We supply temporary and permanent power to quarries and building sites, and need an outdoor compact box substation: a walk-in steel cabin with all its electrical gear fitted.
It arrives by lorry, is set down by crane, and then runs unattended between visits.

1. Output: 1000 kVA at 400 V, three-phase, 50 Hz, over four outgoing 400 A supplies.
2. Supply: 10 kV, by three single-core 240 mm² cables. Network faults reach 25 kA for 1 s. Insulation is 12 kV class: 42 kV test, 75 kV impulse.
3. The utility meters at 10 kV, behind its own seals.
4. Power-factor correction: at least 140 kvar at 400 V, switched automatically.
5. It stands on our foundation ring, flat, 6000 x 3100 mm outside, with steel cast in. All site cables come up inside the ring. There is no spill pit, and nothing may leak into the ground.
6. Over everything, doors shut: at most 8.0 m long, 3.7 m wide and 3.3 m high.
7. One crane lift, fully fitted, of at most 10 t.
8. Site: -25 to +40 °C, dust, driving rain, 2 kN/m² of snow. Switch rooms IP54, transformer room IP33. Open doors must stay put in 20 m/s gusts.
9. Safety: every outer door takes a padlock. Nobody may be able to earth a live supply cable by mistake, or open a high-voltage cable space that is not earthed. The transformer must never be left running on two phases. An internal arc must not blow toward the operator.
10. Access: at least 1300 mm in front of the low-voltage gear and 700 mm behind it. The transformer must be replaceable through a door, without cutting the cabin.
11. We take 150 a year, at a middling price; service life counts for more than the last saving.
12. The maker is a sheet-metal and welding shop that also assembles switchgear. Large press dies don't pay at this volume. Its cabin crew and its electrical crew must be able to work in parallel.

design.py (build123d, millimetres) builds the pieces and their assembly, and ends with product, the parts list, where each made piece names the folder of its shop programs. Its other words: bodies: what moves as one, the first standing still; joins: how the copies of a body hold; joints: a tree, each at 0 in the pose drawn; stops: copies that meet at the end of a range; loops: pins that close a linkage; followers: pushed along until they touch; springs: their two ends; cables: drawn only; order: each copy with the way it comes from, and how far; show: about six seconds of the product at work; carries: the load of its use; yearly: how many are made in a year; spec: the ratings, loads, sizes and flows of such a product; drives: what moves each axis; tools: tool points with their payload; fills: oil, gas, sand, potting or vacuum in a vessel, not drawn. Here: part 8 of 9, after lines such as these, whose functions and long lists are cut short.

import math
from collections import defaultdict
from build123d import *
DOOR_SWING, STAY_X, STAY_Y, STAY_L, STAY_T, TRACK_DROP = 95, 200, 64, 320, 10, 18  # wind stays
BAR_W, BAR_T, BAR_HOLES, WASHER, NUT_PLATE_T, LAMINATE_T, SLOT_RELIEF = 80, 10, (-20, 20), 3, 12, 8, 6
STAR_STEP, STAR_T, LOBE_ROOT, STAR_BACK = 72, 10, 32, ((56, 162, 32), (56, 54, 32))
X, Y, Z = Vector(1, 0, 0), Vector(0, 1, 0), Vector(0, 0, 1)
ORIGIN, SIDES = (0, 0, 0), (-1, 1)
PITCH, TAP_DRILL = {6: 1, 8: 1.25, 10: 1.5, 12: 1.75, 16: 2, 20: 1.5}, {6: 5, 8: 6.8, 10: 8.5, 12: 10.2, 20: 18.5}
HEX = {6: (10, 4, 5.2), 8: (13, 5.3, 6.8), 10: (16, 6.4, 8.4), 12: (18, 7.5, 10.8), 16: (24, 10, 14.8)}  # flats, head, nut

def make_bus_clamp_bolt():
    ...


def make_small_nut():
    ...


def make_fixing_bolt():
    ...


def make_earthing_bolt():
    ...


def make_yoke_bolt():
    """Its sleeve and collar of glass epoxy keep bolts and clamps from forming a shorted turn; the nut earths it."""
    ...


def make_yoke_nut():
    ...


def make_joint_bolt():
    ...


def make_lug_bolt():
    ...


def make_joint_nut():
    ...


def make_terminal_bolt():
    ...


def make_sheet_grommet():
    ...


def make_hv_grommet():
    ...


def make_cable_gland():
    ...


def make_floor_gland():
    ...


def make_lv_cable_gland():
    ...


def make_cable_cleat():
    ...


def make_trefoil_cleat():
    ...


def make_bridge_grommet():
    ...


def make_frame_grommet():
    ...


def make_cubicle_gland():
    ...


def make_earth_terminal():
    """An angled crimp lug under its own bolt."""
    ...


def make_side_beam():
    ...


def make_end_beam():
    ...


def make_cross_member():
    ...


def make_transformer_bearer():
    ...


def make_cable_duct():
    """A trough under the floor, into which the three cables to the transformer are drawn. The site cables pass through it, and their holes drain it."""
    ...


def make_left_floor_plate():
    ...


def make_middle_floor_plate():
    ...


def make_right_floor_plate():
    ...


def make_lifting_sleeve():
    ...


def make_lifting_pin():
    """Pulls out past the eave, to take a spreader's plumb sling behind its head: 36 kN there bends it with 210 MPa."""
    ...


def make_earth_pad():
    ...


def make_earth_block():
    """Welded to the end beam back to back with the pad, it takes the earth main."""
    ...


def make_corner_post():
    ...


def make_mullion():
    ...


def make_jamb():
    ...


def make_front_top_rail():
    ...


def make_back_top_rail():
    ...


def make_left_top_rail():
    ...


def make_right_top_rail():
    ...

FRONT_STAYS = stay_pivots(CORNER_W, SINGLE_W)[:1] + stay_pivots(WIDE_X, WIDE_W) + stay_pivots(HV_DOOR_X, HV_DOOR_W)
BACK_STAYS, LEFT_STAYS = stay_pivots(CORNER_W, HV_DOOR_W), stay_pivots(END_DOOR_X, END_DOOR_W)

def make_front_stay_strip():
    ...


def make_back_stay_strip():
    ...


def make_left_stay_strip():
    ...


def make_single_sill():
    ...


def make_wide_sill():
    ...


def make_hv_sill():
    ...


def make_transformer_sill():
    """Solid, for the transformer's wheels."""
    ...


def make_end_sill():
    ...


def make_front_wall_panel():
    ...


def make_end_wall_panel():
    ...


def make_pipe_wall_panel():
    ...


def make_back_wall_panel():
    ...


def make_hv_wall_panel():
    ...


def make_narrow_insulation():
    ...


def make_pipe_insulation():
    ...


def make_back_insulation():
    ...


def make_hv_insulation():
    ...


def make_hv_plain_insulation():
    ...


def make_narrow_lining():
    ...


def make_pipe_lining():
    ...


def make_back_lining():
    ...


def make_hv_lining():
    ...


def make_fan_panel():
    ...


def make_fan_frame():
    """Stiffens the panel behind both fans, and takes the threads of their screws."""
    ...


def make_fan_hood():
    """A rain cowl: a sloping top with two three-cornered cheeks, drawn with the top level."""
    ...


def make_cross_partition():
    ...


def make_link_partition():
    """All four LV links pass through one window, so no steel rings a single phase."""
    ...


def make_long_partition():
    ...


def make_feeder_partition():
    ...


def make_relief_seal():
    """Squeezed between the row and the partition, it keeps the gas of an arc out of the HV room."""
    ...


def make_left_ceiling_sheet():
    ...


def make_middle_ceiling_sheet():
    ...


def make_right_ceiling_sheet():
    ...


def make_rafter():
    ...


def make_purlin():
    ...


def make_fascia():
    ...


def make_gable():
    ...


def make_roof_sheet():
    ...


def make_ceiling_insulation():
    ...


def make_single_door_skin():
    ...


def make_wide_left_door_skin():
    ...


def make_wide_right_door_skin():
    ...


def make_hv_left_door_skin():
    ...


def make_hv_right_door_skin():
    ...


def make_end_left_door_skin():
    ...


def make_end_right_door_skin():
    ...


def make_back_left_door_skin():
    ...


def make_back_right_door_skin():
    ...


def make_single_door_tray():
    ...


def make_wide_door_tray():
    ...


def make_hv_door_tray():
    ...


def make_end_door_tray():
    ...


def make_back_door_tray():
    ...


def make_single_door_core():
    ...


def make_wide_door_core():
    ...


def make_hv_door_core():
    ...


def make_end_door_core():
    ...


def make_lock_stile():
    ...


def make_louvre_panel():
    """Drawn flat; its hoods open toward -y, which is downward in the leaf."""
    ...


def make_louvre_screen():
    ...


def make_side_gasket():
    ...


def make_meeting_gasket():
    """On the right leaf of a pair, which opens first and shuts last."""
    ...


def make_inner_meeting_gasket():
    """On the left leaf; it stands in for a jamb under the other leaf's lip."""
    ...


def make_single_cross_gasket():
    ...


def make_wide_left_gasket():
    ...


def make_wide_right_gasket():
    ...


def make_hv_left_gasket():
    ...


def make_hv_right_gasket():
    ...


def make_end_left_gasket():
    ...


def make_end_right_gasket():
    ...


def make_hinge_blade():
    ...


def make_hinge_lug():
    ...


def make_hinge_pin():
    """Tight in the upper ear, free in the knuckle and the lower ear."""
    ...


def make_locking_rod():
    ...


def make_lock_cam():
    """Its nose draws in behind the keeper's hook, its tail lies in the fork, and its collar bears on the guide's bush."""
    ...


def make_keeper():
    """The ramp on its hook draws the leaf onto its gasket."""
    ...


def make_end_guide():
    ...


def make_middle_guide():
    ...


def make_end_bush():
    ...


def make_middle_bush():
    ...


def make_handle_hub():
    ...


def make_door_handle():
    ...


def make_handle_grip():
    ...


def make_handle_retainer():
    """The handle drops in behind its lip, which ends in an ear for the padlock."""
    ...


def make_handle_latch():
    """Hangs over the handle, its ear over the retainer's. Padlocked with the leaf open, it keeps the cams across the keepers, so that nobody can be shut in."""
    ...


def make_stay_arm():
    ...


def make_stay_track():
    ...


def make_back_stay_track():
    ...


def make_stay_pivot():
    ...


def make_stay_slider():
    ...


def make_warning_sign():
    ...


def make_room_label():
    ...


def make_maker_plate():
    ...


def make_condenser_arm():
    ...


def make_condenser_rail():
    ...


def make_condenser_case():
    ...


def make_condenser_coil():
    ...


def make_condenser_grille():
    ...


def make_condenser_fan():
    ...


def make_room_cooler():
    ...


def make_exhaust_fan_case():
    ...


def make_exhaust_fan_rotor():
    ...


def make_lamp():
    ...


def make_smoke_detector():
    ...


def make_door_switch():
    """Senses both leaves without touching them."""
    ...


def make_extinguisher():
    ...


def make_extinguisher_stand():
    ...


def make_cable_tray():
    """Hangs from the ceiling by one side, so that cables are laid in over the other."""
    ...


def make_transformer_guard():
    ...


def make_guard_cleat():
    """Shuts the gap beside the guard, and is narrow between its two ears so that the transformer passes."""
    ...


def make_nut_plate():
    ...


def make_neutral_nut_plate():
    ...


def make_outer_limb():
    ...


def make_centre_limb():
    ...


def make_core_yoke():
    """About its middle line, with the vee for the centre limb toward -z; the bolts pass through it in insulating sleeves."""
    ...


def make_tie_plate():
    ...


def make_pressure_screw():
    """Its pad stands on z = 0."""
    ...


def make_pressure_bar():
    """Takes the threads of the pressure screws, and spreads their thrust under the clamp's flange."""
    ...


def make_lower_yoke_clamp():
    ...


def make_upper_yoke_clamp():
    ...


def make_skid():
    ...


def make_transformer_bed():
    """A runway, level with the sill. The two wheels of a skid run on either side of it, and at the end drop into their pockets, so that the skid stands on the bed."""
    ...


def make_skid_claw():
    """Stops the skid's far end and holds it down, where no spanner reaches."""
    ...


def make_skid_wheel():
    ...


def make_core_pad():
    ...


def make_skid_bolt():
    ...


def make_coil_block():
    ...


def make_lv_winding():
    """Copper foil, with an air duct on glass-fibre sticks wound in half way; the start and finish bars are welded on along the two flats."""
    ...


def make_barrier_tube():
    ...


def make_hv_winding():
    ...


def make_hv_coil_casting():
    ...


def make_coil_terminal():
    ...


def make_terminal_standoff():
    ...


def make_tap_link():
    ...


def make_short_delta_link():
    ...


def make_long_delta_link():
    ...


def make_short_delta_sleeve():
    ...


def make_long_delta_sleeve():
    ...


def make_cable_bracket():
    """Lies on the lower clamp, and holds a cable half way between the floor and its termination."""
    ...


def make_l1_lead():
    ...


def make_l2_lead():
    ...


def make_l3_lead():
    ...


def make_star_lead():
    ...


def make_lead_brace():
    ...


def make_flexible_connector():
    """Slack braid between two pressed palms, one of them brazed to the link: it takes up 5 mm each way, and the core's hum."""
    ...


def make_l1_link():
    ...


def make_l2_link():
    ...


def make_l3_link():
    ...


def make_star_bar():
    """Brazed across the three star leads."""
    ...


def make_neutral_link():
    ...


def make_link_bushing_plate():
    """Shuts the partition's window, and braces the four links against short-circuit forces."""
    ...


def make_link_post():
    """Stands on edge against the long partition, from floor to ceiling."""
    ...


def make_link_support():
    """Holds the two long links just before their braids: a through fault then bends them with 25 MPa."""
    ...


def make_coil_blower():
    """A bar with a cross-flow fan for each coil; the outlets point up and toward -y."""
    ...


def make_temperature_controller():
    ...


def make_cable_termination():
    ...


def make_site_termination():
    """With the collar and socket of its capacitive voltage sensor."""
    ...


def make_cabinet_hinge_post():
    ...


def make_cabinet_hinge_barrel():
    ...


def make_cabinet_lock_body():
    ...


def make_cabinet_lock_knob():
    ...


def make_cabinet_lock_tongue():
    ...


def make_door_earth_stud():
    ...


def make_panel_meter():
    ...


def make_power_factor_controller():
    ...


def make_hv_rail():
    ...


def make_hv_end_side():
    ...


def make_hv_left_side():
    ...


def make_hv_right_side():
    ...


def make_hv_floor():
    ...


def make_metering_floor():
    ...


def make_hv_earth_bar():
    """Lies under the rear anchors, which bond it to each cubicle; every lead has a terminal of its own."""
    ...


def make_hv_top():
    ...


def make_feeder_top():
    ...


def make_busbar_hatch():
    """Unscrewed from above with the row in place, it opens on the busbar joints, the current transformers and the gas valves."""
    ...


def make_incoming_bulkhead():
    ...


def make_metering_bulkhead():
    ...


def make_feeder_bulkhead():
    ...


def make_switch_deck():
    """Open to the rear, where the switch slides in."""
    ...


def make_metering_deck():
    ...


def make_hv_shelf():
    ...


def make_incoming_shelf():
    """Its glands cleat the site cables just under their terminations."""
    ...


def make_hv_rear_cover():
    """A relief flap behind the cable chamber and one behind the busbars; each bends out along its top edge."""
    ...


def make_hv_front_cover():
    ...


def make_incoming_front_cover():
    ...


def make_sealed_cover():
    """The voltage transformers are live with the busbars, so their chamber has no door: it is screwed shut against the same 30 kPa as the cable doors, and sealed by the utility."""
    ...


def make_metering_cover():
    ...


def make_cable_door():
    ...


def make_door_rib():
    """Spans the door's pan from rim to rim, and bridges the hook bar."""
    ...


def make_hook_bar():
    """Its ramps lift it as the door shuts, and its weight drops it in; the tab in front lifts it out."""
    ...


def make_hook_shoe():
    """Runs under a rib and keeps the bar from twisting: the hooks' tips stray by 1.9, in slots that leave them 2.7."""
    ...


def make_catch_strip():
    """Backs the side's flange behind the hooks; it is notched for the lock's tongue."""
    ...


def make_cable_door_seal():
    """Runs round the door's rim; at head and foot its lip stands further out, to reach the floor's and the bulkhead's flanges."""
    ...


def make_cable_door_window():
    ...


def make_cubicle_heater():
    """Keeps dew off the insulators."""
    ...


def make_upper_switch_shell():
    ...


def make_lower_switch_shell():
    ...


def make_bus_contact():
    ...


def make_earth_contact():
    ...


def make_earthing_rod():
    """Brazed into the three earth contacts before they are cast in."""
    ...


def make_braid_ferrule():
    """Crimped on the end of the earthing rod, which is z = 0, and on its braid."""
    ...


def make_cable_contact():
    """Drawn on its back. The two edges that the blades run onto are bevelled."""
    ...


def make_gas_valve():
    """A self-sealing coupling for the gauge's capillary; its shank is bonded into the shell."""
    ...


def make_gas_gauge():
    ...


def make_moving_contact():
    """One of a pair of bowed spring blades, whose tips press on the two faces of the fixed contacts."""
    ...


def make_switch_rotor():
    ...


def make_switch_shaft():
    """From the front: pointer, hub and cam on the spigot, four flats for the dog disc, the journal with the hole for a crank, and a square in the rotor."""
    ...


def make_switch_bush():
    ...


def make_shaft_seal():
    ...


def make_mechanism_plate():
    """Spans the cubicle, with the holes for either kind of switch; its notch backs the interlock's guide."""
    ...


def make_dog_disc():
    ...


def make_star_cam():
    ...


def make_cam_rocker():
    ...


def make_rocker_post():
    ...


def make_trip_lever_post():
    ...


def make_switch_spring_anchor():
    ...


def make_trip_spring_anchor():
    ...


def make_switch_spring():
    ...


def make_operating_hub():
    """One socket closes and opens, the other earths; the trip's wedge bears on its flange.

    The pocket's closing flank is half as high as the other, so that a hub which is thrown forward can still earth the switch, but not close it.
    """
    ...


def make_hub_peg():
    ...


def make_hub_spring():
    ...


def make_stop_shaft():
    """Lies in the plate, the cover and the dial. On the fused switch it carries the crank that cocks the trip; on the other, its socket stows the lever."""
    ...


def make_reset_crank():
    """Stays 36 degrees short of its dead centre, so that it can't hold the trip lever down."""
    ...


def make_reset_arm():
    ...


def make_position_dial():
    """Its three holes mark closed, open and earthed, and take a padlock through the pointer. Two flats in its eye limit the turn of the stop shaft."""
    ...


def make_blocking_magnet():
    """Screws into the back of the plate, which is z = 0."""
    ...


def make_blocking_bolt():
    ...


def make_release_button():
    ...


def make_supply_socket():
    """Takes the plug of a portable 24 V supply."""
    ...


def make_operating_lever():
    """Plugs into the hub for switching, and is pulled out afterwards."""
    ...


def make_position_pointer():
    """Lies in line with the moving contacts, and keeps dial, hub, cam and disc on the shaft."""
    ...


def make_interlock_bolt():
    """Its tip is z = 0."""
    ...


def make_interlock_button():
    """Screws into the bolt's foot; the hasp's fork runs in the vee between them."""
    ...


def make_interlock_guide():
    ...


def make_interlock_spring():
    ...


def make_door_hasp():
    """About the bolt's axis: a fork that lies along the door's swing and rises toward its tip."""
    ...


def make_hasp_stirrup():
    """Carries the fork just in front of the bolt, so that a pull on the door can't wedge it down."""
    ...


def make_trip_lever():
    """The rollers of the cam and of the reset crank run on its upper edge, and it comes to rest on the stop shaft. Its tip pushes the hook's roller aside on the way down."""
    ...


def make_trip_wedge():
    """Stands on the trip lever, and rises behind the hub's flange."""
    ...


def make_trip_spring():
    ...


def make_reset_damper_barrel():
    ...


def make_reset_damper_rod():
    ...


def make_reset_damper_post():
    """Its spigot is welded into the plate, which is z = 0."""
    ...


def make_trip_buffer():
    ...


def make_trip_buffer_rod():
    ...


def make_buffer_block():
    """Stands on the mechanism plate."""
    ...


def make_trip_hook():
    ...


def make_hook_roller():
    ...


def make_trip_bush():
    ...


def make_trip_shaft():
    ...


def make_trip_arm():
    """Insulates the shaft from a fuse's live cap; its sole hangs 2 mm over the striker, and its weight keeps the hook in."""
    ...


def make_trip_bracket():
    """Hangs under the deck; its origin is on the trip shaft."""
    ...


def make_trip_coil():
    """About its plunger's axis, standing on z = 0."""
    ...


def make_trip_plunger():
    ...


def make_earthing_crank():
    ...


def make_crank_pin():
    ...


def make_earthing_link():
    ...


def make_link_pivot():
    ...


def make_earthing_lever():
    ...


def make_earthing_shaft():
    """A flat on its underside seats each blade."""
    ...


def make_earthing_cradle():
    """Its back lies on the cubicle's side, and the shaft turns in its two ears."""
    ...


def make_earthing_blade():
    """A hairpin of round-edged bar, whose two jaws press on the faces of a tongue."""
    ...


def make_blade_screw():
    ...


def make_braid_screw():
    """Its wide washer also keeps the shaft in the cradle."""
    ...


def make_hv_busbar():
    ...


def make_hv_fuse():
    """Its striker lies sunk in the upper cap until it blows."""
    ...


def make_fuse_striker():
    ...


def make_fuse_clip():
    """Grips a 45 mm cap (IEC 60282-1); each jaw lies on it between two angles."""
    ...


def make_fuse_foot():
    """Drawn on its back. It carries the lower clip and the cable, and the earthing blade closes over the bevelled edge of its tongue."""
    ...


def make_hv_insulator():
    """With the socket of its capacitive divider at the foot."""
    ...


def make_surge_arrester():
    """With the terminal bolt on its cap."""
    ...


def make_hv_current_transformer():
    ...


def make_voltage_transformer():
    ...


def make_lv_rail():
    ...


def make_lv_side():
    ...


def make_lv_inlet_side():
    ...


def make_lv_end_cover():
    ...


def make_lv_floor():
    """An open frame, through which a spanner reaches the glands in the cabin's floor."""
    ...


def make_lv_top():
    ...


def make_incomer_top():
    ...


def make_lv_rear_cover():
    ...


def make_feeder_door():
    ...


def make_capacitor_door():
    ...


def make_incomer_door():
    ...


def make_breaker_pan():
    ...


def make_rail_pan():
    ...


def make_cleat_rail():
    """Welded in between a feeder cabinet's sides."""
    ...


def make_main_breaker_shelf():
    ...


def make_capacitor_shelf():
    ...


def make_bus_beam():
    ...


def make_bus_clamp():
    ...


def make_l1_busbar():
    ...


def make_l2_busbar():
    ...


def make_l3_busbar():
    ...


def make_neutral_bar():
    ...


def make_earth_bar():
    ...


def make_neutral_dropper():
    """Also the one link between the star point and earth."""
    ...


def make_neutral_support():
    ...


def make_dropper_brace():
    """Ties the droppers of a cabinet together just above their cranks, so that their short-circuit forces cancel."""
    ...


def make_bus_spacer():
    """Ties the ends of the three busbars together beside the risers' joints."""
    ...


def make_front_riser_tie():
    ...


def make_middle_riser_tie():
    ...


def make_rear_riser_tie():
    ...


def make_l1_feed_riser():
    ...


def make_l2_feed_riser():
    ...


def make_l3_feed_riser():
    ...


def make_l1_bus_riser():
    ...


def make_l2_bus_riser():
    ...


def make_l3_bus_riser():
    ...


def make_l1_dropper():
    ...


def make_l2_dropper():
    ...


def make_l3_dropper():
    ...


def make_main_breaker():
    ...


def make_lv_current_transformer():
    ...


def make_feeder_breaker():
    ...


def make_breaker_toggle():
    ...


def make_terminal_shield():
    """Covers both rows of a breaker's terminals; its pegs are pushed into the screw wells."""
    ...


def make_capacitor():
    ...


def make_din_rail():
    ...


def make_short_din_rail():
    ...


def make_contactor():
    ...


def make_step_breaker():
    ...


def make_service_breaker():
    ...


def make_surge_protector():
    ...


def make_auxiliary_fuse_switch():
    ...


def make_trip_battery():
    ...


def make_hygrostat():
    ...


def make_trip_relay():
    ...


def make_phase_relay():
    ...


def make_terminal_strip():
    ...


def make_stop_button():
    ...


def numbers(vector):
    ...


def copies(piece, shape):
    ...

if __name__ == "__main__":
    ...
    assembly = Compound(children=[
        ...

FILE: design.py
        *copies("Bus clamp bolt", make_bus_clamp_bolt()),  # Bus clamp bolt
        *copies("Small nut", make_small_nut()),  # Small nut
        *copies("Fixing bolt", make_fixing_bolt()),  # Fixing bolt
        *copies("Earthing bolt", make_earthing_bolt()),  # Earthing bolt
        *copies("Yoke bolt", make_yoke_bolt()),  # Yoke bolt
        *copies("Yoke nut", make_yoke_nut()),  # Yoke nut
        *copies("Joint bolt", make_joint_bolt()),  # Joint bolt
        *copies("Lug bolt", make_lug_bolt()),  # Lug bolt
        *copies("Joint nut", make_joint_nut()),  # Joint nut
        *copies("Terminal bolt", make_terminal_bolt()),  # Terminal bolt
        *copies("Earth terminal", make_earth_terminal()),  # Earth terminal
        *copies("HV grommet", make_hv_grommet()),  # HV grommet
        *copies("Bridge grommet", make_bridge_grommet()),  # Bridge grommet
        *copies("Frame grommet", make_frame_grommet()),  # Frame grommet
        *copies("Floor gland", make_floor_gland()),  # Floor gland
        *copies("Cubicle gland", make_cubicle_gland()),  # Cubicle gland
        *copies("LV cable gland", make_lv_cable_gland()),  # LV cable gland
        *copies("Cable cleat", make_cable_cleat()),  # Cable cleat
        *copies("Trefoil cleat", make_trefoil_cleat()),  # Trefoil cleat
        *copies("Sheet grommet", make_sheet_grommet()),  # Sheet grommet
        *copies("Side beam", make_side_beam()),  # Side beam
        *copies("End beam", make_end_beam()),  # End beam
        *copies("Cross member", make_cross_member()),  # Cross member
        *copies("Transformer bearer", make_transformer_bearer()),  # Transformer bearer
        *copies("Cable duct", make_cable_duct()),  # Cable duct
        *copies("Left floor plate", make_left_floor_plate()),  # Left floor plate
        *copies("Middle floor plate", make_middle_floor_plate()),  # Middle floor plate
        *copies("Right floor plate", make_right_floor_plate()),  # Right floor plate
        *copies("Lifting sleeve", make_lifting_sleeve()),  # Lifting sleeve
        *copies("Lifting pin", make_lifting_pin()),  # Lifting pin
        *copies("Earth pad", make_earth_pad()),  # Earth pad
        *copies("Earth block", make_earth_block()),  # Earth block
        *copies("Corner post", make_corner_post()),  # Corner post
        *copies("Mullion", make_mullion()),  # Mullion
        *copies("Jamb", make_jamb()),  # Jamb
        *copies("Front top rail", make_front_top_rail()),  # Front top rail
        *copies("Back top rail", make_back_top_rail()),  # Back top rail
        *copies("Left top rail", make_left_top_rail()),  # Left top rail
        *copies("Right top rail", make_right_top_rail()),  # Right top rail
        *copies("Front stay strip", make_front_stay_strip()),  # Front stay strip
        *copies("Back stay strip", make_back_stay_strip()),  # Back stay strip
        *copies("Left stay strip", make_left_stay_strip()),  # Left stay strip
        *copies("Single sill", make_single_sill()),  # Single sill
        *copies("Wide sill", make_wide_sill()),  # Wide sill
        *copies("HV sill", make_hv_sill()),  # HV sill
        *copies("Transformer sill", make_transformer_sill()),  # Transformer sill
        *copies("End sill", make_end_sill()),  # End sill
        *copies("Front wall panel", make_front_wall_panel()),  # Front wall panel
        *copies("End wall panel", make_end_wall_panel()),  # End wall panel
        *copies("Pipe wall panel", make_pipe_wall_panel()),  # Pipe wall panel
        *copies("Back wall panel", make_back_wall_panel()),  # Back wall panel
        *copies("HV wall panel", make_hv_wall_panel()),  # HV wall panel
        *copies("Narrow insulation", make_narrow_insulation()),  # Narrow insulation
        *copies("Pipe insulation", make_pipe_insulation()),  # Pipe insulation
        *copies("Back insulation", make_back_insulation()),  # Back insulation
        *copies("HV insulation", make_hv_insulation()),  # HV insulation
        *copies("HV plain insulation", make_hv_plain_insulation()),  # HV plain insulation
        *copies("Narrow lining", make_narrow_lining()),  # Narrow lining
        *copies("Pipe lining", make_pipe_lining()),  # Pipe lining
        *copies("Back lining", make_back_lining()),  # Back lining
        *copies("HV lining", make_hv_lining()),  # HV lining
        *copies("Fan panel", make_fan_panel()),  # Fan panel
        *copies("Fan frame", make_fan_frame()),  # Fan frame
        *copies("Fan hood", make_fan_hood()),  # Fan hood
        *copies("Cross partition", make_cross_partition()),  # Cross partition
        *copies("Link partition", make_link_partition()),  # Link partition
        *copies("Long partition", make_long_partition()),  # Long partition
        *copies("Feeder partition", make_feeder_partition()),  # Feeder partition

        *copies("Relief seal", make_relief_seal()),  # Relief seal
        *copies("Left ceiling sheet", make_left_ceiling_sheet()),  # Left ceiling sheet
        *copies("Middle ceiling sheet", make_middle_ceiling_sheet()),  # Middle ceiling sheet
        *copies("Right ceiling sheet", make_right_ceiling_sheet()),  # Right ceiling sheet
        *copies("Rafter", make_rafter()),  # Rafter
        *copies("Purlin", make_purlin()),  # Purlin
        *copies("Fascia", make_fascia()),  # Fascia
        *copies("Gable", make_gable()),  # Gable
        *copies("Roof sheet", make_roof_sheet()),  # Roof sheet
        *copies("Ceiling insulation", make_ceiling_insulation()),  # Ceiling insulation
        *copies("Single door skin", make_single_door_skin()),  # Single door skin
        *copies("Wide left door skin", make_wide_left_door_skin()),  # Wide left door skin
        *copies("Wide right door skin", make_wide_right_door_skin()),  # Wide right door skin
        *copies("HV left door skin", make_hv_left_door_skin()),  # HV left door skin
        *copies("HV right door skin", make_hv_right_door_skin()),  # HV right door skin
        *copies("End left door skin", make_end_left_door_skin()),  # End left door skin
        *copies("End right door skin", make_end_right_door_skin()),  # End right door skin
        *copies("Back left door skin", make_back_left_door_skin()),  # Back left door skin
        *copies("Back right door skin", make_back_right_door_skin()),  # Back right door skin
        *copies("Single door tray", make_single_door_tray()),  # Single door tray
        *copies("Wide door tray", make_wide_door_tray()),  # Wide door tray
        *copies("HV door tray", make_hv_door_tray()),  # HV door tray
        *copies("End door tray", make_end_door_tray()),  # End door tray
        *copies("Back door tray", make_back_door_tray()),  # Back door tray
        *copies("Single door core", make_single_door_core()),  # Single door core
        *copies("Wide door core", make_wide_door_core()),  # Wide door core
        *copies("HV door core", make_hv_door_core()),  # HV door core
        *copies("End door core", make_end_door_core()),  # End door core
        *copies("Lock stile", make_lock_stile()),  # Lock stile
        *copies("Louvre panel", make_louvre_panel()),  # Louvre panel
        *copies("Louvre screen", make_louvre_screen()),  # Louvre screen
        *copies("Side gasket", make_side_gasket()),  # Side gasket
        *copies("Meeting gasket", make_meeting_gasket()),  # Meeting gasket
        *copies("Inner meeting gasket", make_inner_meeting_gasket()),  # Inner meeting gasket
        *copies("Single cross gasket", make_single_cross_gasket()),  # Single cross gasket
        *copies("Wide left gasket", make_wide_left_gasket()),  # Wide left gasket
        *copies("Wide right gasket", make_wide_right_gasket()),  # Wide right gasket
        *copies("HV left gasket", make_hv_left_gasket()),  # HV left gasket
        *copies("HV right gasket", make_hv_right_gasket()),  # HV right gasket
        *copies("End left gasket", make_end_left_gasket()),  # End left gasket
        *copies("End right gasket", make_end_right_gasket()),  # End right gasket
        *copies("Hinge blade", make_hinge_blade()),  # Hinge blade
        *copies("Hinge lug", make_hinge_lug()),  # Hinge lug
        *copies("Hinge pin", make_hinge_pin()),  # Hinge pin
        *copies("Locking rod", make_locking_rod()),  # Locking rod
        *copies("Lock cam", make_lock_cam()),  # Lock cam
        *copies("Upper keeper", make_keeper()),  # Upper keeper
        *copies("Lower keeper", make_keeper()),  # Lower keeper
        *copies("End guide", make_end_guide()),  # End guide
        *copies("Middle guide", make_middle_guide()),  # Middle guide
        *copies("End bush", make_end_bush()),  # End bush
        *copies("Middle bush", make_middle_bush()),  # Middle bush
        *copies("Handle hub", make_handle_hub()),  # Handle hub
        *copies("Door handle", make_door_handle()),  # Door handle
        *copies("Handle grip", make_handle_grip()),  # Handle grip
        *copies("Handle retainer", make_handle_retainer()),  # Handle retainer
        *copies("Handle latch", make_handle_latch()),  # Handle latch
        *copies("Stay arm", make_stay_arm()),  # Stay arm
        *copies("Stay track", make_stay_track()),  # Stay track
        *copies("Back stay track", make_back_stay_track()),  # Back stay track
        *copies("Stay pivot", make_stay_pivot()),  # Stay pivot
        *copies("Stay slider", make_stay_slider()),  # Stay slider
        *copies("Warning sign", make_warning_sign()),  # Warning sign
        *copies("Room label", make_room_label()),  # Room label
        *copies("Maker plate", make_maker_plate()),  # Maker plate
        *copies("Condenser arm", make_condenser_arm()),  # Condenser arm
        *copies("Condenser rail", make_condenser_rail()),  # Condenser rail
        *copies("Condenser case", make_condenser_case()),  # Condenser case
        *copies("Condenser coil", make_condenser_coil()),  # Condenser coil
        *copies("Condenser grille", make_condenser_grille()),  # Condenser grille
        *copies("Condenser fan", make_condenser_fan()),  # Condenser fan
        *copies("Room cooler", make_room_cooler()),  # Room cooler
        *copies("Exhaust fan case", make_exhaust_fan_case()),  # Exhaust fan case
        *copies("Exhaust fan rotor", make_exhaust_fan_rotor()),  # Exhaust fan rotor
        *copies("Lamp", make_lamp()),  # Lamp
        *copies("Smoke detector", make_smoke_detector()),  # Smoke detector
        *copies("Door switch", make_door_switch()),  # Door switch
        *copies("Cable tray", make_cable_tray()),  # Cable tray
        *copies("Extinguisher", make_extinguisher()),  # Extinguisher
        *copies("Extinguisher stand", make_extinguisher_stand()),  # Extinguisher stand
        *copies("Transformer guard", make_transformer_guard()),  # Transformer guard
        *copies("Guard cleat", make_guard_cleat()),  # Guard cleat
        *copies("Nut plate", make_nut_plate()),  # Nut plate
        *copies("Neutral nut plate", make_neutral_nut_plate()),  # Neutral nut plate
        *copies("Outer limb", make_outer_limb()),  # Outer limb
        *copies("Centre limb", make_centre_limb()),  # Centre limb
        *copies("Core yoke", make_core_yoke()),  # Core yoke
        *copies("Tie plate", make_tie_plate()),  # Tie plate
        *copies("Core pad", make_core_pad()),  # Core pad
        *copies("Lower yoke clamp", make_lower_yoke_clamp()),  # Lower yoke clamp
        *copies("Upper yoke clamp", make_upper_yoke_clamp()),  # Upper yoke clamp
        *copies("Pressure screw", make_pressure_screw()),  # Pressure screw
        *copies("Pressure bar", make_pressure_bar()),  # Pressure bar
        *copies("Skid", make_skid()),  # Skid
        *copies("Skid wheel", make_skid_wheel()),  # Skid wheel
        *copies("Transformer bed", make_transformer_bed()),  # Transformer bed
        *copies("Skid claw", make_skid_claw()),  # Skid claw
        *copies("Skid bolt", make_skid_bolt()),  # Skid bolt
        *copies("Coil block", make_coil_block()),  # Coil block
        *copies("LV winding", make_lv_winding()),  # LV winding
        *copies("Barrier tube", make_barrier_tube()),  # Barrier tube
        *copies("HV winding", make_hv_winding()),  # HV winding
        *copies("HV coil casting", make_hv_coil_casting()),  # HV coil casting
        *copies("Coil terminal", make_coil_terminal()),  # Coil terminal
        *copies("Terminal standoff", make_terminal_standoff()),  # Terminal standoff
        *copies("Tap link", make_tap_link()),  # Tap link
        *copies("Short delta link", make_short_delta_link()),  # Short delta link
        *copies("Long delta link", make_long_delta_link()),  # Long delta link
        *copies("Short delta sleeve", make_short_delta_sleeve()),  # Short delta sleeve
        *copies("Long delta sleeve", make_long_delta_sleeve()),  # Long delta sleeve
        *copies("Cable bracket", make_cable_bracket()),  # Cable bracket
        *copies("L1 lead", make_l1_lead()),  # L1 lead
        *copies("L2 lead", make_l2_lead()),  # L2 lead
        *copies("L3 lead", make_l3_lead()),  # L3 lead
        *copies("Star lead", make_star_lead()),  # Star lead
        *copies("Lead brace", make_lead_brace()),  # Lead brace
        *copies("L1 link", make_l1_link()),  # L1 link
        *copies("L2 link", make_l2_link()),  # L2 link
        *copies("L3 link", make_l3_link()),  # L3 link
        *copies("Star bar", make_star_bar()),  # Star bar
        *copies("Neutral link", make_neutral_link()),  # Neutral link
        *copies("Flexible connector", make_flexible_connector()),  # Flexible connector
        *copies("Link bushing plate", make_link_bushing_plate()),  # Link bushing plate
        *copies("Link post", make_link_post()),  # Link post
        *copies("Link support", make_link_support()),  # Link support
        *copies("Coil blower", make_coil_blower()),  # Coil blower
        *copies("Temperature controller", make_temperature_controller()),  # Temperature controller
        *copies("Cable termination", make_cable_termination()),  # Cable termination
        *copies("Site termination", make_site_termination()),  # Site termination
        *copies("Cabinet hinge post", make_cabinet_hinge_post()),  # Cabinet hinge post
        *copies("Cabinet hinge barrel", make_cabinet_hinge_barrel()),  # Cabinet hinge barrel
        *copies("Cabinet lock body", make_cabinet_lock_body()),  # Cabinet lock body
        *copies("Cabinet lock knob", make_cabinet_lock_knob()),  # Cabinet lock knob
        *copies("Cabinet lock tongue", make_cabinet_lock_tongue()),  # Cabinet lock tongue
        *copies("Door earth stud", make_door_earth_stud()),  # Door earth stud
        *copies("Panel meter", make_panel_meter()),  # Panel meter
        *copies("Live indicator", make_panel_meter()),  # Live indicator
        *copies("Energy meter", make_panel_meter()),  # Energy meter
        *copies("Power factor controller", make_power_factor_controller()),  # Power factor controller
        *copies("HV rail", make_hv_rail()),  # HV rail
        *copies("HV end side", make_hv_end_side()),  # HV end side
        *copies("HV left side", make_hv_left_side()),  # HV left side
        *copies("HV right side", make_hv_right_side()),  # HV right side
        *copies("HV floor", make_hv_floor()),  # HV floor
        *copies("Metering floor", make_metering_floor()),  # Metering floor
        *copies("Cable gland", make_cable_gland()),  # Cable gland
        *copies("HV earth bar", make_hv_earth_bar()),  # HV earth bar
        *copies("HV top", make_hv_top()),  # HV top
        *copies("Feeder top", make_feeder_top()),  # Feeder top
        *copies("Busbar hatch", make_busbar_hatch()),  # Busbar hatch
        *copies("Incoming bulkhead", make_incoming_bulkhead()),  # Incoming bulkhead
        *copies("Feeder bulkhead", make_feeder_bulkhead()),  # Feeder bulkhead
        *copies("Metering bulkhead", make_metering_bulkhead()),  # Metering bulkhead
        *copies("Switch deck", make_switch_deck()),  # Switch deck
        *copies("Metering deck", make_metering_deck()),  # Metering deck
        *copies("HV shelf", make_hv_shelf()),  # HV shelf
        *copies("Incoming shelf", make_incoming_shelf()),  # Incoming shelf
        *copies("HV rear cover", make_hv_rear_cover()),  # HV rear cover
        *copies("HV front cover", make_hv_front_cover()),  # HV front cover
        *copies("Incoming front cover", make_incoming_front_cover()),  # Incoming front cover
        *copies("Metering cover", make_metering_cover()),  # Metering cover
        *copies("Sealed cover", make_sealed_cover()),  # Sealed cover
        *copies("Cable door", make_cable_door()),  # Cable door
        *copies("Door rib", make_door_rib()),  # Door rib
        *copies("Hook bar", make_hook_bar()),  # Hook bar
        *copies("Hook shoe", make_hook_shoe()),  # Hook shoe
        *copies("Catch strip", make_catch_strip()),  # Catch strip
        *copies("Cable door seal", make_cable_door_seal()),  # Cable door seal
        *copies("Cable door window", make_cable_door_window()),  # Cable door window
        *copies("Cubicle heater", make_cubicle_heater()),  # Cubicle heater
        *copies("Upper switch shell", make_upper_switch_shell()),  # Upper switch shell
        *copies("Lower switch shell", make_lower_switch_shell()),  # Lower switch shell
        *copies("Bus contact", make_bus_contact()),  # Bus contact
        *copies("Earth contact", make_earth_contact()),  # Earth contact
        *copies("Earthing rod", make_earthing_rod()),  # Earthing rod
        *copies("Braid ferrule", make_braid_ferrule()),  # Braid ferrule
        *copies("Cable contact", make_cable_contact()),  # Cable contact
        *copies("Gas valve", make_gas_valve()),  # Gas valve
        *copies("Gas gauge", make_gas_gauge()),  # Gas gauge
        *copies("Moving contact", make_moving_contact()),  # Moving contact
        *copies("Switch rotor", make_switch_rotor()),  # Switch rotor
        *copies("Switch shaft", make_switch_shaft()),  # Switch shaft
        *copies("Switch bush", make_switch_bush()),  # Switch bush
        *copies("Shaft seal", make_shaft_seal()),  # Shaft seal
        *copies("Mechanism plate", make_mechanism_plate()),  # Mechanism plate
        *copies("Dog disc", make_dog_disc()),  # Dog disc
        *copies("Star cam", make_star_cam()),  # Star cam
        *copies("Cam rocker", make_cam_rocker()),  # Cam rocker
        *copies("Rocker post", make_rocker_post()),  # Rocker post
        *copies("Trip lever post", make_trip_lever_post()),  # Trip lever post
        *copies("Switch spring anchor", make_switch_spring_anchor()),  # Switch spring anchor
        *copies("Trip spring anchor", make_trip_spring_anchor()),  # Trip spring anchor
        *copies("Switch spring", make_switch_spring()),  # Switch spring
        *copies("Operating hub", make_operating_hub()),  # Operating hub
        *copies("Hub peg", make_hub_peg()),  # Hub peg
        *copies("Hub spring", make_hub_spring()),  # Hub spring
        *copies("Stop shaft", make_stop_shaft()),  # Stop shaft
        *copies("Reset crank", make_reset_crank()),  # Reset crank
        *copies("Reset arm", make_reset_arm()),  # Reset arm
        *copies("Position dial", make_position_dial()),  # Position dial
        *copies("Operating lever", make_operating_lever()),  # Operating lever
        *copies("Position pointer", make_position_pointer()),  # Position pointer
        *copies("Interlock bolt", make_interlock_bolt()),  # Interlock bolt
        *copies("Interlock button", make_interlock_button()),  # Interlock button
        *copies("Interlock guide", make_interlock_guide()),  # Interlock guide
        *copies("Interlock spring", make_interlock_spring()),  # Interlock spring
        *copies("Door hasp", make_door_hasp()),  # Door hasp
        *copies("Hasp stirrup", make_hasp_stirrup()),  # Hasp stirrup
        *copies("Trip lever", make_trip_lever()),  # Trip lever
        *copies("Trip wedge", make_trip_wedge()),  # Trip wedge
        *copies("Trip spring", make_trip_spring()),  # Trip spring
        *copies("Trip buffer", make_trip_buffer()),  # Trip buffer
        *copies("Trip buffer rod", make_trip_buffer_rod()),  # Trip buffer rod
        *copies("Buffer block", make_buffer_block()),  # Buffer block
        *copies("Reset damper barrel", make_reset_damper_barrel()),  # Reset damper barrel
        *copies("Reset damper rod", make_reset_damper_rod()),  # Reset damper rod
        *copies("Reset damper post", make_reset_damper_post()),  # Reset damper post
        *copies("Trip hook", make_trip_hook()),  # Trip hook
        *copies("Hook roller", make_hook_roller()),  # Hook roller
        *copies("Trip bush", make_trip_bush()),  # Trip bush
        *copies("Trip shaft", make_trip_shaft()),  # Trip shaft
        *copies("Trip arm", make_trip_arm()),  # Trip arm
        *copies("Trip bracket", make_trip_bracket()),  # Trip bracket
        *copies("Trip coil", make_trip_coil()),  # Trip coil
        *copies("Trip plunger", make_trip_plunger()),  # Trip plunger
        *copies("Blocking magnet", make_blocking_magnet()),  # Blocking magnet
        *copies("Blocking bolt", make_blocking_bolt()),  # Blocking bolt
        *copies("Release button", make_release_button()),  # Release button
        *copies("Supply socket", make_supply_socket()),  # Supply socket
        *copies("Earthing crank", make_earthing_crank()),  # Earthing crank
        *copies("Crank pin", make_crank_pin()),  # Crank pin
        *copies("Earthing link", make_earthing_link()),  # Earthing link
        *copies("Link pivot", make_link_pivot()),  # Link pivot
        *copies("Earthing lever", make_earthing_lever()),  # Earthing lever
        *copies("Earthing shaft", make_earthing_shaft()),  # Earthing shaft
        *copies("Earthing cradle", make_earthing_cradle()),  # Earthing cradle
        *copies("Earthing blade", make_earthing_blade()),  # Earthing blade
        *copies("Blade screw", make_blade_screw()),  # Blade screw
        *copies("Braid screw", make_braid_screw()),  # Braid screw
        *copies("HV busbar", make_hv_busbar()),  # HV busbar
        *copies("HV fuse", make_hv_fuse()),  # HV fuse
        *copies("Fuse striker", make_fuse_striker()),  # Fuse striker
        *copies("Fuse clip", make_fuse_clip()),  # Fuse clip
        *copies("Fuse foot", make_fuse_foot()),  # Fuse foot
        *copies("HV insulator", make_hv_insulator()),  # HV insulator
        *copies("Surge arrester", make_surge_arrester()),  # Surge arrester
        *copies("HV current transformer", make_hv_current_transformer()),  # HV current transformer
        *copies("Voltage transformer", make_voltage_transformer()),  # Voltage transformer
        *copies("LV rail", make_lv_rail()),  # LV rail
        *copies("LV side", make_lv_side()),  # LV side
        *copies("LV inlet side", make_lv_inlet_side()),  # LV inlet side
        *copies("LV end cover", make_lv_end_cover()),  # LV end cover
        *copies("LV floor", make_lv_floor()),  # LV floor
        *copies("LV top", make_lv_top()),  # LV top
        *copies("Incomer top", make_incomer_top()),  # Incomer top
        *copies("LV rear cover", make_lv_rear_cover()),  # LV rear cover
        *copies("Feeder door", make_feeder_door()),  # Feeder door
        *copies("Capacitor door", make_capacitor_door()),  # Capacitor door
        *copies("Incomer door", make_incomer_door()),  # Incomer door
        *copies("Breaker pan", make_breaker_pan()),  # Breaker pan
        *copies("Rail pan", make_rail_pan()),  # Rail pan
        *copies("Cleat rail", make_cleat_rail()),  # Cleat rail
        *copies("Main breaker shelf", make_main_breaker_shelf()),  # Main breaker shelf
        *copies("Capacitor shelf", make_capacitor_shelf()),  # Capacitor shelf
        *copies("Bus beam", make_bus_beam()),  # Bus beam
        *copies("Bus clamp", make_bus_clamp()),  # Bus clamp
        *copies("L1 busbar", make_l1_busbar()),  # L1 busbar
        *copies("L2 busbar", make_l2_busbar()),  # L2 busbar
        *copies("L3 busbar", make_l3_busbar()),  # L3 busbar
        *copies("Neutral bar", make_neutral_bar()),  # Neutral bar
        *copies("Earth bar", make_earth_bar()),  # Earth bar
        *copies("Neutral dropper", make_neutral_dropper()),  # Neutral dropper
        *copies("Neutral support", make_neutral_support()),  # Neutral support
        *copies("Dropper brace", make_dropper_brace()),  # Dropper brace
        *copies("Bus spacer", make_bus_spacer()),  # Bus spacer
        *copies("Front riser tie", make_front_riser_tie()),  # Front riser tie
        *copies("Middle riser tie", make_middle_riser_tie()),  # Middle riser tie
        *copies("Rear riser tie", make_rear_riser_tie()),  # Rear riser tie
        *copies("L1 feed riser", make_l1_feed_riser()),  # L1 feed riser
        *copies("L2 feed riser", make_l2_feed_riser()),  # L2 feed riser
        *copies("L3 feed riser", make_l3_feed_riser()),  # L3 feed riser
        *copies("L1 bus riser", make_l1_bus_riser()),  # L1 bus riser
        *copies("L2 bus riser", make_l2_bus_riser()),  # L2 bus riser
        *copies("L3 bus riser", make_l3_bus_riser()),  # L3 bus riser
        *copies("L1 dropper", make_l1_dropper()),  # L1 dropper
        *copies("L2 dropper", make_l2_dropper()),  # L2 dropper
        *copies("L3 dropper", make_l3_dropper()),  # L3 dropper
        *copies("Main breaker", make_main_breaker()),  # Main breaker
        *copies("LV current transformer", make_lv_current_transformer()),  # LV current transformer
        *copies("Feeder breaker", make_feeder_breaker()),  # Feeder breaker
        *copies("Breaker toggle", make_breaker_toggle()),  # Breaker toggle
        *copies("Terminal shield", make_terminal_shield()),  # Terminal shield
        *copies("Capacitor", make_capacitor()),  # Capacitor
        *copies("DIN rail", make_din_rail()),  # DIN rail
        *copies("Short DIN rail", make_short_din_rail()),  # Short DIN rail
        *copies("Contactor", make_contactor()),  # Contactor
        *copies("Step breaker", make_step_breaker()),  # Step breaker
        *copies("Service breaker", make_service_breaker()),  # Service breaker
        *copies("Surge protector", make_surge_protector()),  # Surge protector
        *copies("Auxiliary fuse switch", make_auxiliary_fuse_switch()),  # Auxiliary fuse switch
        *copies("Trip battery", make_trip_battery()),  # Trip battery
        *copies("Hygrostat", make_hygrostat()),  # Hygrostat
        *copies("Trip relay", make_trip_relay()),  # Trip relay
        *copies("Phase relay", make_phase_relay()),  # Phase relay
        *copies("Terminal strip", make_terminal_strip()),  # Terminal strip
        *copies("Stop button", make_stop_button()),  # Stop button
    ])

# ================================================================ Product
STEEL, SHEET_STEEL, GALVANISED, EPDM, COPPER, EPOXY = "mild steel S235", "steel DC01", "galvanised steel DX51D", "rubber EPDM", "copper ETP", "cast epoxy"
PAINT, BLACK, WHITE, FLOOR_PAINT, GREY, BLUE = "#c9c4ba paint", "#141414 paint", "#e6e4df paint", "#5d6b62 paint", "#c5c7c4 paint", "#1f3f9a paint"
ZINC, STAINLESS, RUBBER, FOAM, RESIN = "zinc steel", "stainless steel", "black rubber", "#e3d59a plastic", "#a8321e plastic"
CORE_STEEL, LAMINATE = "grain-oriented electrical steel", "#b9b45a plastic"
CONDENSER = "split air conditioner, outdoor unit, 230 V 800 W, with fan motor 30 W 850 rpm"
EXHAUST_FAN = "plate axial fan 400 with wire guard, motor 230 V 180 W 1400 rpm"
MCCB = "current-limiting moulded-case circuit breaker 400 A 400 V 50 kA, 3 poles"
STAY_SCREW = "low-head shoulder screw 12 x 15, M10 x 10, 10.9, zinc flake, thread lock"
FUSE = "HV fuse 12 kV 100 A with 120 N striker, IEC 60282-1, body 292"
TRIP_COIL = "shunt trip solenoid actuator 24 V 360 W, 200 N over 8 mm, with return spring and economy contact"
BUFFER = "hydraulic shock absorber M20 x 1.5, stroke 40, 125 J a stroke, with return spring, button and lock nut"
GAS_SPRING = "oil-damped gas spring 22 / 10 with eyes, stroke 80, 60 N, 1400 N at 0.1 m/s in extension"
MAGNET = "locking solenoid actuator 24 V 10 W, 15 N over 9 mm, bolt 12 sprung out, nose M20 x 1.5"
CABINET_HINGE, CABINET_LOCK = "weld-on lift-off hinge with stop, 100 long", "snap-in quarter-turn lock with key-locking wing knob and steel spindle"


def thread(d, start, along, length, male=False):
    return {"male": male, "d": d, "pitch": PITCH[d], "from": numbers(Vector(start)), "to": numbers(Vector(start) + along * length)}


def stay_threads(pivots):
    return [thread(10, X * x, Z, STAY_T) for x in pivots]


def post_threads(height):
    return [thread(12, ORIGIN, Z, 26), thread(12, Z * height, -Z, 26)]


def made(material, finish, **words):
    return {"material": material, "finish": finish, **words}


def bought(name, finish, material=None, grams=None, **words):
    return {"bought": name, "finish": finish, **({"material": material, "grams": grams} if material else {}), **words}


PIECES = {
    "Guide bolt": bought("ISO4017 M8x16", STAINLESS),
    "Earth bolt": bought("ISO4017 M12x20", STAINLESS),
    "Sign rivet": bought("RIVET 3x3", "aluminium"),
    "Latch rivet": bought("RIVET 6x8.4", STAINLESS),
    "Handle rivet": bought("RIVET 8x17.4", STAINLESS),
    "Cross pin": bought("spring pin ISO 8752 10 x 80, stainless", STAINLESS, "stainless spring steel 301", 31),
    "Stop pin": bought("plain weld pin 14 x 30", "steel", "structural steel S355", 36),
    "Drive pin": bought("hardened dowel pin ISO 8734 10 x 45", "steel", "bearing steel 100Cr6", 28),
    "Hook pin": bought("spring pin ISO 8752 4 x 28", "blackened steel", "spring steel", 2),
    "Pivot clip": bought("DIN6799 12", "blackened steel"),
    "Shaft end screw": bought("hexagon bolt M6x12, 8.8, with captive washer 22, thread lock", ZINC, "bolt steel 23MnB4", 11, threads=[thread(6, ORIGIN, -Z, 10, male=True)]),
    "Cam roller": bought("stud-type needle track roller 26 x 12, M10, sealed, thread lock", "steel", "bearing steel 100Cr6", 55, threads=[thread(10, ORIGIN, -Z, STAR_T, male=True)]),
    "Sheet screw": bought("TAPPING 4.8x13", ZINC),
    "Long sheet screw": bought("TAPPING 4.8x19", ZINC),
    "Mounting screw": bought("pan head screw M6x12 to ISO 7045, stainless, self-locking by a nylon patch", STAINLESS, "stainless steel 304", 5, threads=[thread(6, ORIGIN, -Z, 12, male=True)]),
    "Switch screw": bought("pan head screw M6x16 to ISO 7045, stainless, self-locking by a nylon patch", STAINLESS, "stainless steel 304", 6, threads=[thread(6, ORIGIN, -Z, 16, male=True)]),
    "Foot bolt": bought("hexagon bolt M8x35, stainless, with captive lock washer", STAINLESS, "stainless steel 304", 21, threads=[thread(8, ORIGIN, -Z, 33, male=True)]),
    "Flange bolt": bought("ISO4017 M8x45", ZINC),
    "Bus clamp bolt": bought("hexagon bolt M8x130, 8.8, with captive washer", ZINC, "bolt steel 23MnB4", 58, threads=[thread(8, -Z * 100, -Z, 28, male=True)]),
    "Small nut": bought("hexagon nut M8 with captive conical washer", ZINC, "bolt steel 23MnB4", 8, threads=[thread(8, ORIGIN, Z, 2 + HEX[8][2])]),
    "Fixing bolt": bought("ISO4017 M12x25", ZINC),
    "Earthing bolt": bought("earthing bolt M12x25, 8.8, with captive serrated lock washer", ZINC, "bolt steel 23MnB4", 46, threads=[thread(12, ORIGIN, -Z, 22, male=True)]),
    "Yoke bolt": bought("insulated core bolt M16x290, 8.8, with bonded glass-epoxy sleeve and collar", ZINC, "bolt steel 23MnB4", 530, threads=[thread(16, -Z * 255, -Z, 30, male=True)]),
    "Yoke nut": bought("hexagon nut M16 with captive conical washer", ZINC, "bolt steel 23MnB4", 60, threads=[thread(16, ORIGIN, Z, 4 + HEX[16][2])]),
    "Joint bolt": bought("hexagon bolt M12x40, 8.8, with captive conical washer", ZINC, "bolt steel 23MnB4", 60, threads=[thread(12, ORIGIN, -Z, 37, male=True)]),
    "Lug bolt": bought("hexagon bolt M12x30, 8.8, with captive conical washer", ZINC, "bolt steel 23MnB4", 52, threads=[thread(12, ORIGIN, -Z, 27, male=True)]),
    "Joint nut": bought("hexagon nut M12 with captive conical washer", ZINC, "bolt steel 23MnB4", 22, threads=[thread(12, ORIGIN, Z, WASHER + HEX[12][2])]),
    "Terminal bolt": bought("hexagon bolt M10x25, 8.8, with captive conical washer", ZINC, "bolt steel 23MnB4", 32, threads=[thread(10, ORIGIN, -Z, 22, male=True)]),
    "Earth terminal": bought("earthing terminal: tinned 90 degree crimp lug with hexagon bolt M10x16, 8.8, and conical washer", "tin", "bolt steel 23MnB4", 120, threads=[thread(10, ORIGIN, -Z, 9, male=True)]),
    "HV grommet": bought("cable grommet for a 60 hole, 34 bore", RUBBER, EPDM, 45),
    "Bridge grommet": bought("cable grommet for a 60 hole, cable 22", RUBBER, EPDM, 75),
    "Frame grommet": bought("cable grommet for a 40 hole in 5 mm plate, 24 bore", RUBBER, EPDM, 20),
    "Floor gland": bought("snap-in strain-relief cable gland for a 60 hole, cable 18 to 26", "black plastic", "PA6", 90),
    "Cubicle gland": bought("snap-in strain-relief cable gland for a 60 hole in 2 mm sheet, cable 18 to 26", "black plastic", "PA6", 90),
    "LV cable gland": bought("snap-in strain-relief cable gland for a 90 hole, with an insert for four cores of 26", "black plastic", "PA6", 210),
    "Cable cleat": bought("hinged cable cleat for a core of 22, IEC 61914, fixing M10", "black plastic", "PA6-GF30", 90),
    "Trefoil cleat": bought("hinged trefoil cable cleat for three cores of 26, 10 kN, IEC 61914, fixing M10", "aluminium", "aluminium A380", 330),
    "Sheet grommet": bought("cable grommet for a 40 hole in 2 mm sheet, 34 bore", RUBBER, EPDM, 10),
    "Side beam": made(STEEL, BLACK),
    "End beam": made(STEEL, BLACK),
    "Cross member": made(STEEL, BLACK),
    "Transformer bearer": made("structural steel S355", BLACK),
    "Cable duct": made(STEEL, BLACK),
    "Left floor plate": made(STEEL, FLOOR_PAINT),
    "Middle floor plate": made(STEEL, FLOOR_PAINT),
    "Right floor plate": made(STEEL, FLOOR_PAINT),
    "Lifting sleeve": made("structural steel S355", BLACK),

    "Lifting pin": made("alloy steel 42CrMo4", BLACK),
    "Earth pad": made("stainless steel 304", BLACK),
    "Earth block": made("stainless steel 304", BLACK),
    "Corner post": made(STEEL, PAINT),
    "Mullion": made(STEEL, PAINT),
    "Jamb": made(STEEL, PAINT),
    "Front top rail": made(STEEL, PAINT),
    "Front stay strip": made(STEEL, "steel", threads=stay_threads(FRONT_STAYS)),
    "Back top rail": made(STEEL, PAINT),
    "Back stay strip": made(STEEL, "steel", threads=stay_threads(BACK_STAYS)),
    "Left top rail": made(STEEL, PAINT),
    "Left stay strip": made(STEEL, "steel", threads=stay_threads(LEFT_STAYS)),
    "Right top rail": made(STEEL, PAINT),
    "Single sill": made(STEEL, BLACK),
    "Wide sill": made(STEEL, BLACK),
    "HV sill": made(STEEL, BLACK),
    "Transformer sill": made(STEEL, BLACK),
    "End sill": made(STEEL, BLACK),
    "Front wall panel": made(STEEL, PAINT),
    "End wall panel": made(STEEL, PAINT),
    "Pipe wall panel": made(STEEL, PAINT),
    "Back wall panel": made(STEEL, PAINT),
    "HV wall panel": made(STEEL, PAINT),
    "Narrow insulation": made("foam", FOAM),
    "Pipe insulation": made("foam", FOAM),
    "Back insulation": made("foam", FOAM),
    "HV insulation": made("foam", FOAM),
    "HV plain insulation": made("foam", FOAM),
    "Narrow lining": made(GALVANISED, WHITE),
    "Pipe lining": made(GALVANISED, WHITE),
    "Back lining": made(GALVANISED, WHITE),
    "HV lining": made(GALVANISED, WHITE),
    "Fan panel": made(STEEL, PAINT),
    "Fan frame": made(STEEL, PAINT),
    "Fan hood": made(STEEL, PAINT),
    "Cross partition": made(STEEL, WHITE),
    "Link partition": made(STEEL, WHITE),
    "Long partition": made(STEEL, WHITE),
    "Feeder partition": made(STEEL, WHITE),
    "Relief seal": made("rubber CR", RUBBER),
    "Left ceiling sheet": made(STEEL, WHITE),
    "Middle ceiling sheet": made(STEEL, WHITE),
    "Right ceiling sheet": made(STEEL, WHITE),
    "Rafter": made(STEEL, PAINT),
    "Purlin": made(STEEL, PAINT),
    "Fascia": made(STEEL, PAINT),
    "Gable": made(STEEL, PAINT),
    "Roof sheet": made(STEEL, PAINT),
    "Ceiling insulation": made("foam", FOAM),
    "Single door skin": made(STEEL, PAINT),
    "Wide left door skin": made(STEEL, PAINT),
    "Wide right door skin": made(STEEL, PAINT),
    "HV left door skin": made(STEEL, PAINT),
    "HV right door skin": made(STEEL, PAINT),
    "End left door skin": made(STEEL, PAINT),
    "End right door skin": made(STEEL, PAINT),
    "Back left door skin": made(STEEL, PAINT),
    "Back right door skin": made(STEEL, PAINT),
    "Single door tray": made(SHEET_STEEL, PAINT),
    "Wide door tray": made(SHEET_STEEL, PAINT),
    "HV door tray": made(SHEET_STEEL, PAINT),
    "End door tray": made(SHEET_STEEL, PAINT),
    "Back door tray": made(SHEET_STEEL, PAINT),
    "Single door core": made("foam", FOAM),
    "Wide door core": made("foam", FOAM),
    "HV door core": made("foam", FOAM),
    "End door core": made("foam", FOAM),
    "Lock stile": made(STEEL, PAINT),
    "Louvre panel": made(SHEET_STEEL, PAINT),
    "Louvre screen": bought("insect screen, woven stainless wire mesh, 2 mm apertures", STAINLESS, "stainless steel 304", 580),
    "Side gasket": made(EPDM, RUBBER),
    "Meeting gasket": made(EPDM, RUBBER),
    "Inner meeting gasket": made(EPDM, RUBBER),
    "Single cross gasket": made(EPDM, RUBBER),
    "Wide left gasket": made(EPDM, RUBBER),
    "Wide right gasket": made(EPDM, RUBBER),
    "HV left gasket": made(EPDM, RUBBER),
    "HV right gasket": made(EPDM, RUBBER),
    "End left gasket": made(EPDM, RUBBER),
    "End right gasket": made(EPDM, RUBBER),
    "Hinge blade": made("cast steel", PAINT),
    "Hinge lug": made(STEEL, PAINT),
    "Hinge pin": made("stainless steel 303", STAINLESS),
    "Locking rod": made(STEEL, PAINT),
    "Lock cam": made("cast steel", PAINT),
    "Upper keeper": made("cast steel", PAINT, folder="keeper"),
    "Lower keeper": made("cast steel", BLACK, folder="keeper"),
    "End guide": made(STEEL, PAINT),
    "Middle guide": made(STEEL, PAINT),
    "End bush": made("bronze CuSn12", "bronze"),
    "Middle bush": made("bronze CuSn12", "bronze"),
    "Handle hub": made("cast steel", PAINT),
    "Door handle": made("structural steel S355", PAINT),
    "Handle grip": made(EPDM, RUBBER),
    "Handle retainer": made(STEEL, PAINT),
    "Handle latch": made(STEEL, PAINT),
    "Stay arm": made(STEEL, ZINC, threads=[thread(10, (STAY_L, 0, 0), Z, STAY_T)]),
    "Stay track": made(STEEL, PAINT),
    "Back stay track": made(STEEL, PAINT),
    "Stay pivot": bought(STAY_SCREW, ZINC, "bolt steel 23MnB4", 25, threads=[thread(10, ORIGIN, Z, STAY_T, male=True)]),
    "Stay slider": bought(STAY_SCREW, ZINC, "bolt steel 23MnB4", 25, threads=[thread(10, ORIGIN, Z, STAY_T, male=True)]),
    "Warning sign": made("aluminium 5052-H32", WHITE),
    "Room label": made("aluminium 5052-H32", WHITE),
    "Maker plate": made("aluminium 5052-H32", "#dfe4e8 paint"),
    "Condenser arm": made(STEEL, BLACK),
    "Condenser rail": made(STEEL, ZINC),
    "Condenser case": bought(CONDENSER, "#dcdcd4 paint", GALVANISED, 21000),
    "Condenser coil": bought(CONDENSER, "#1c1a1c paint", "aluminium 1050-H14", 4000),
    "Condenser grille": bought(CONDENSER, "#d4d4cc plastic", "PP", 400),
    "Condenser fan": bought(CONDENSER, "#55585a plastic", "PP", 600),
    "Room cooler": bought("split air conditioner, indoor unit, 230 V 40 W, 2.6 kW cooling", "white plastic", "ABS", 9000),
    "Exhaust fan case": bought(EXHAUST_FAN, "dark grey paint", SHEET_STEEL, 6500),
    "Exhaust fan rotor": bought(EXHAUST_FAN, "black paint", SHEET_STEEL, 1500),
    "Lamp": bought("LED batten 230 V 18 W with presence sensor, through-wired, IP65", "white plastic", "PC", 600),
    "Smoke detector": bought("optical smoke detector 230 V with alarm relay", "white plastic", "ABS V0", 160),
    "Door switch": bought("inductive door interlock switch for two leaves, 24 V DC 0.2 A, range 15 mm", "#d9b21a plastic", "PBT-GF30", 220),
    "Cable tray": made(STEEL, WHITE),
    "Extinguisher": bought("carbon dioxide fire extinguisher 5 kg", "#c0281e paint", STEEL, 14000),
    "Extinguisher stand": made(STEEL, FLOOR_PAINT),
    "Transformer guard": made(SHEET_STEEL, "#d9b21a paint"),
    "Guard cleat": made(STEEL, PAINT),
    "Nut plate": made(STEEL, ZINC),
    "Neutral nut plate": made(STEEL, ZINC),
    "Outer limb": made(CORE_STEEL, "#2b2d30 paint"),
    "Centre limb": made(CORE_STEEL, "#2b2d30 paint"),
    "Core yoke": made(CORE_STEEL, "#2b2d30 paint"),
    "Tie plate": made("G10 laminate", LAMINATE),
    "Core pad": made("G10 laminate", LAMINATE),
    "Lower yoke clamp": made(STEEL, BLUE),
    "Upper yoke clamp": made(STEEL, BLUE),
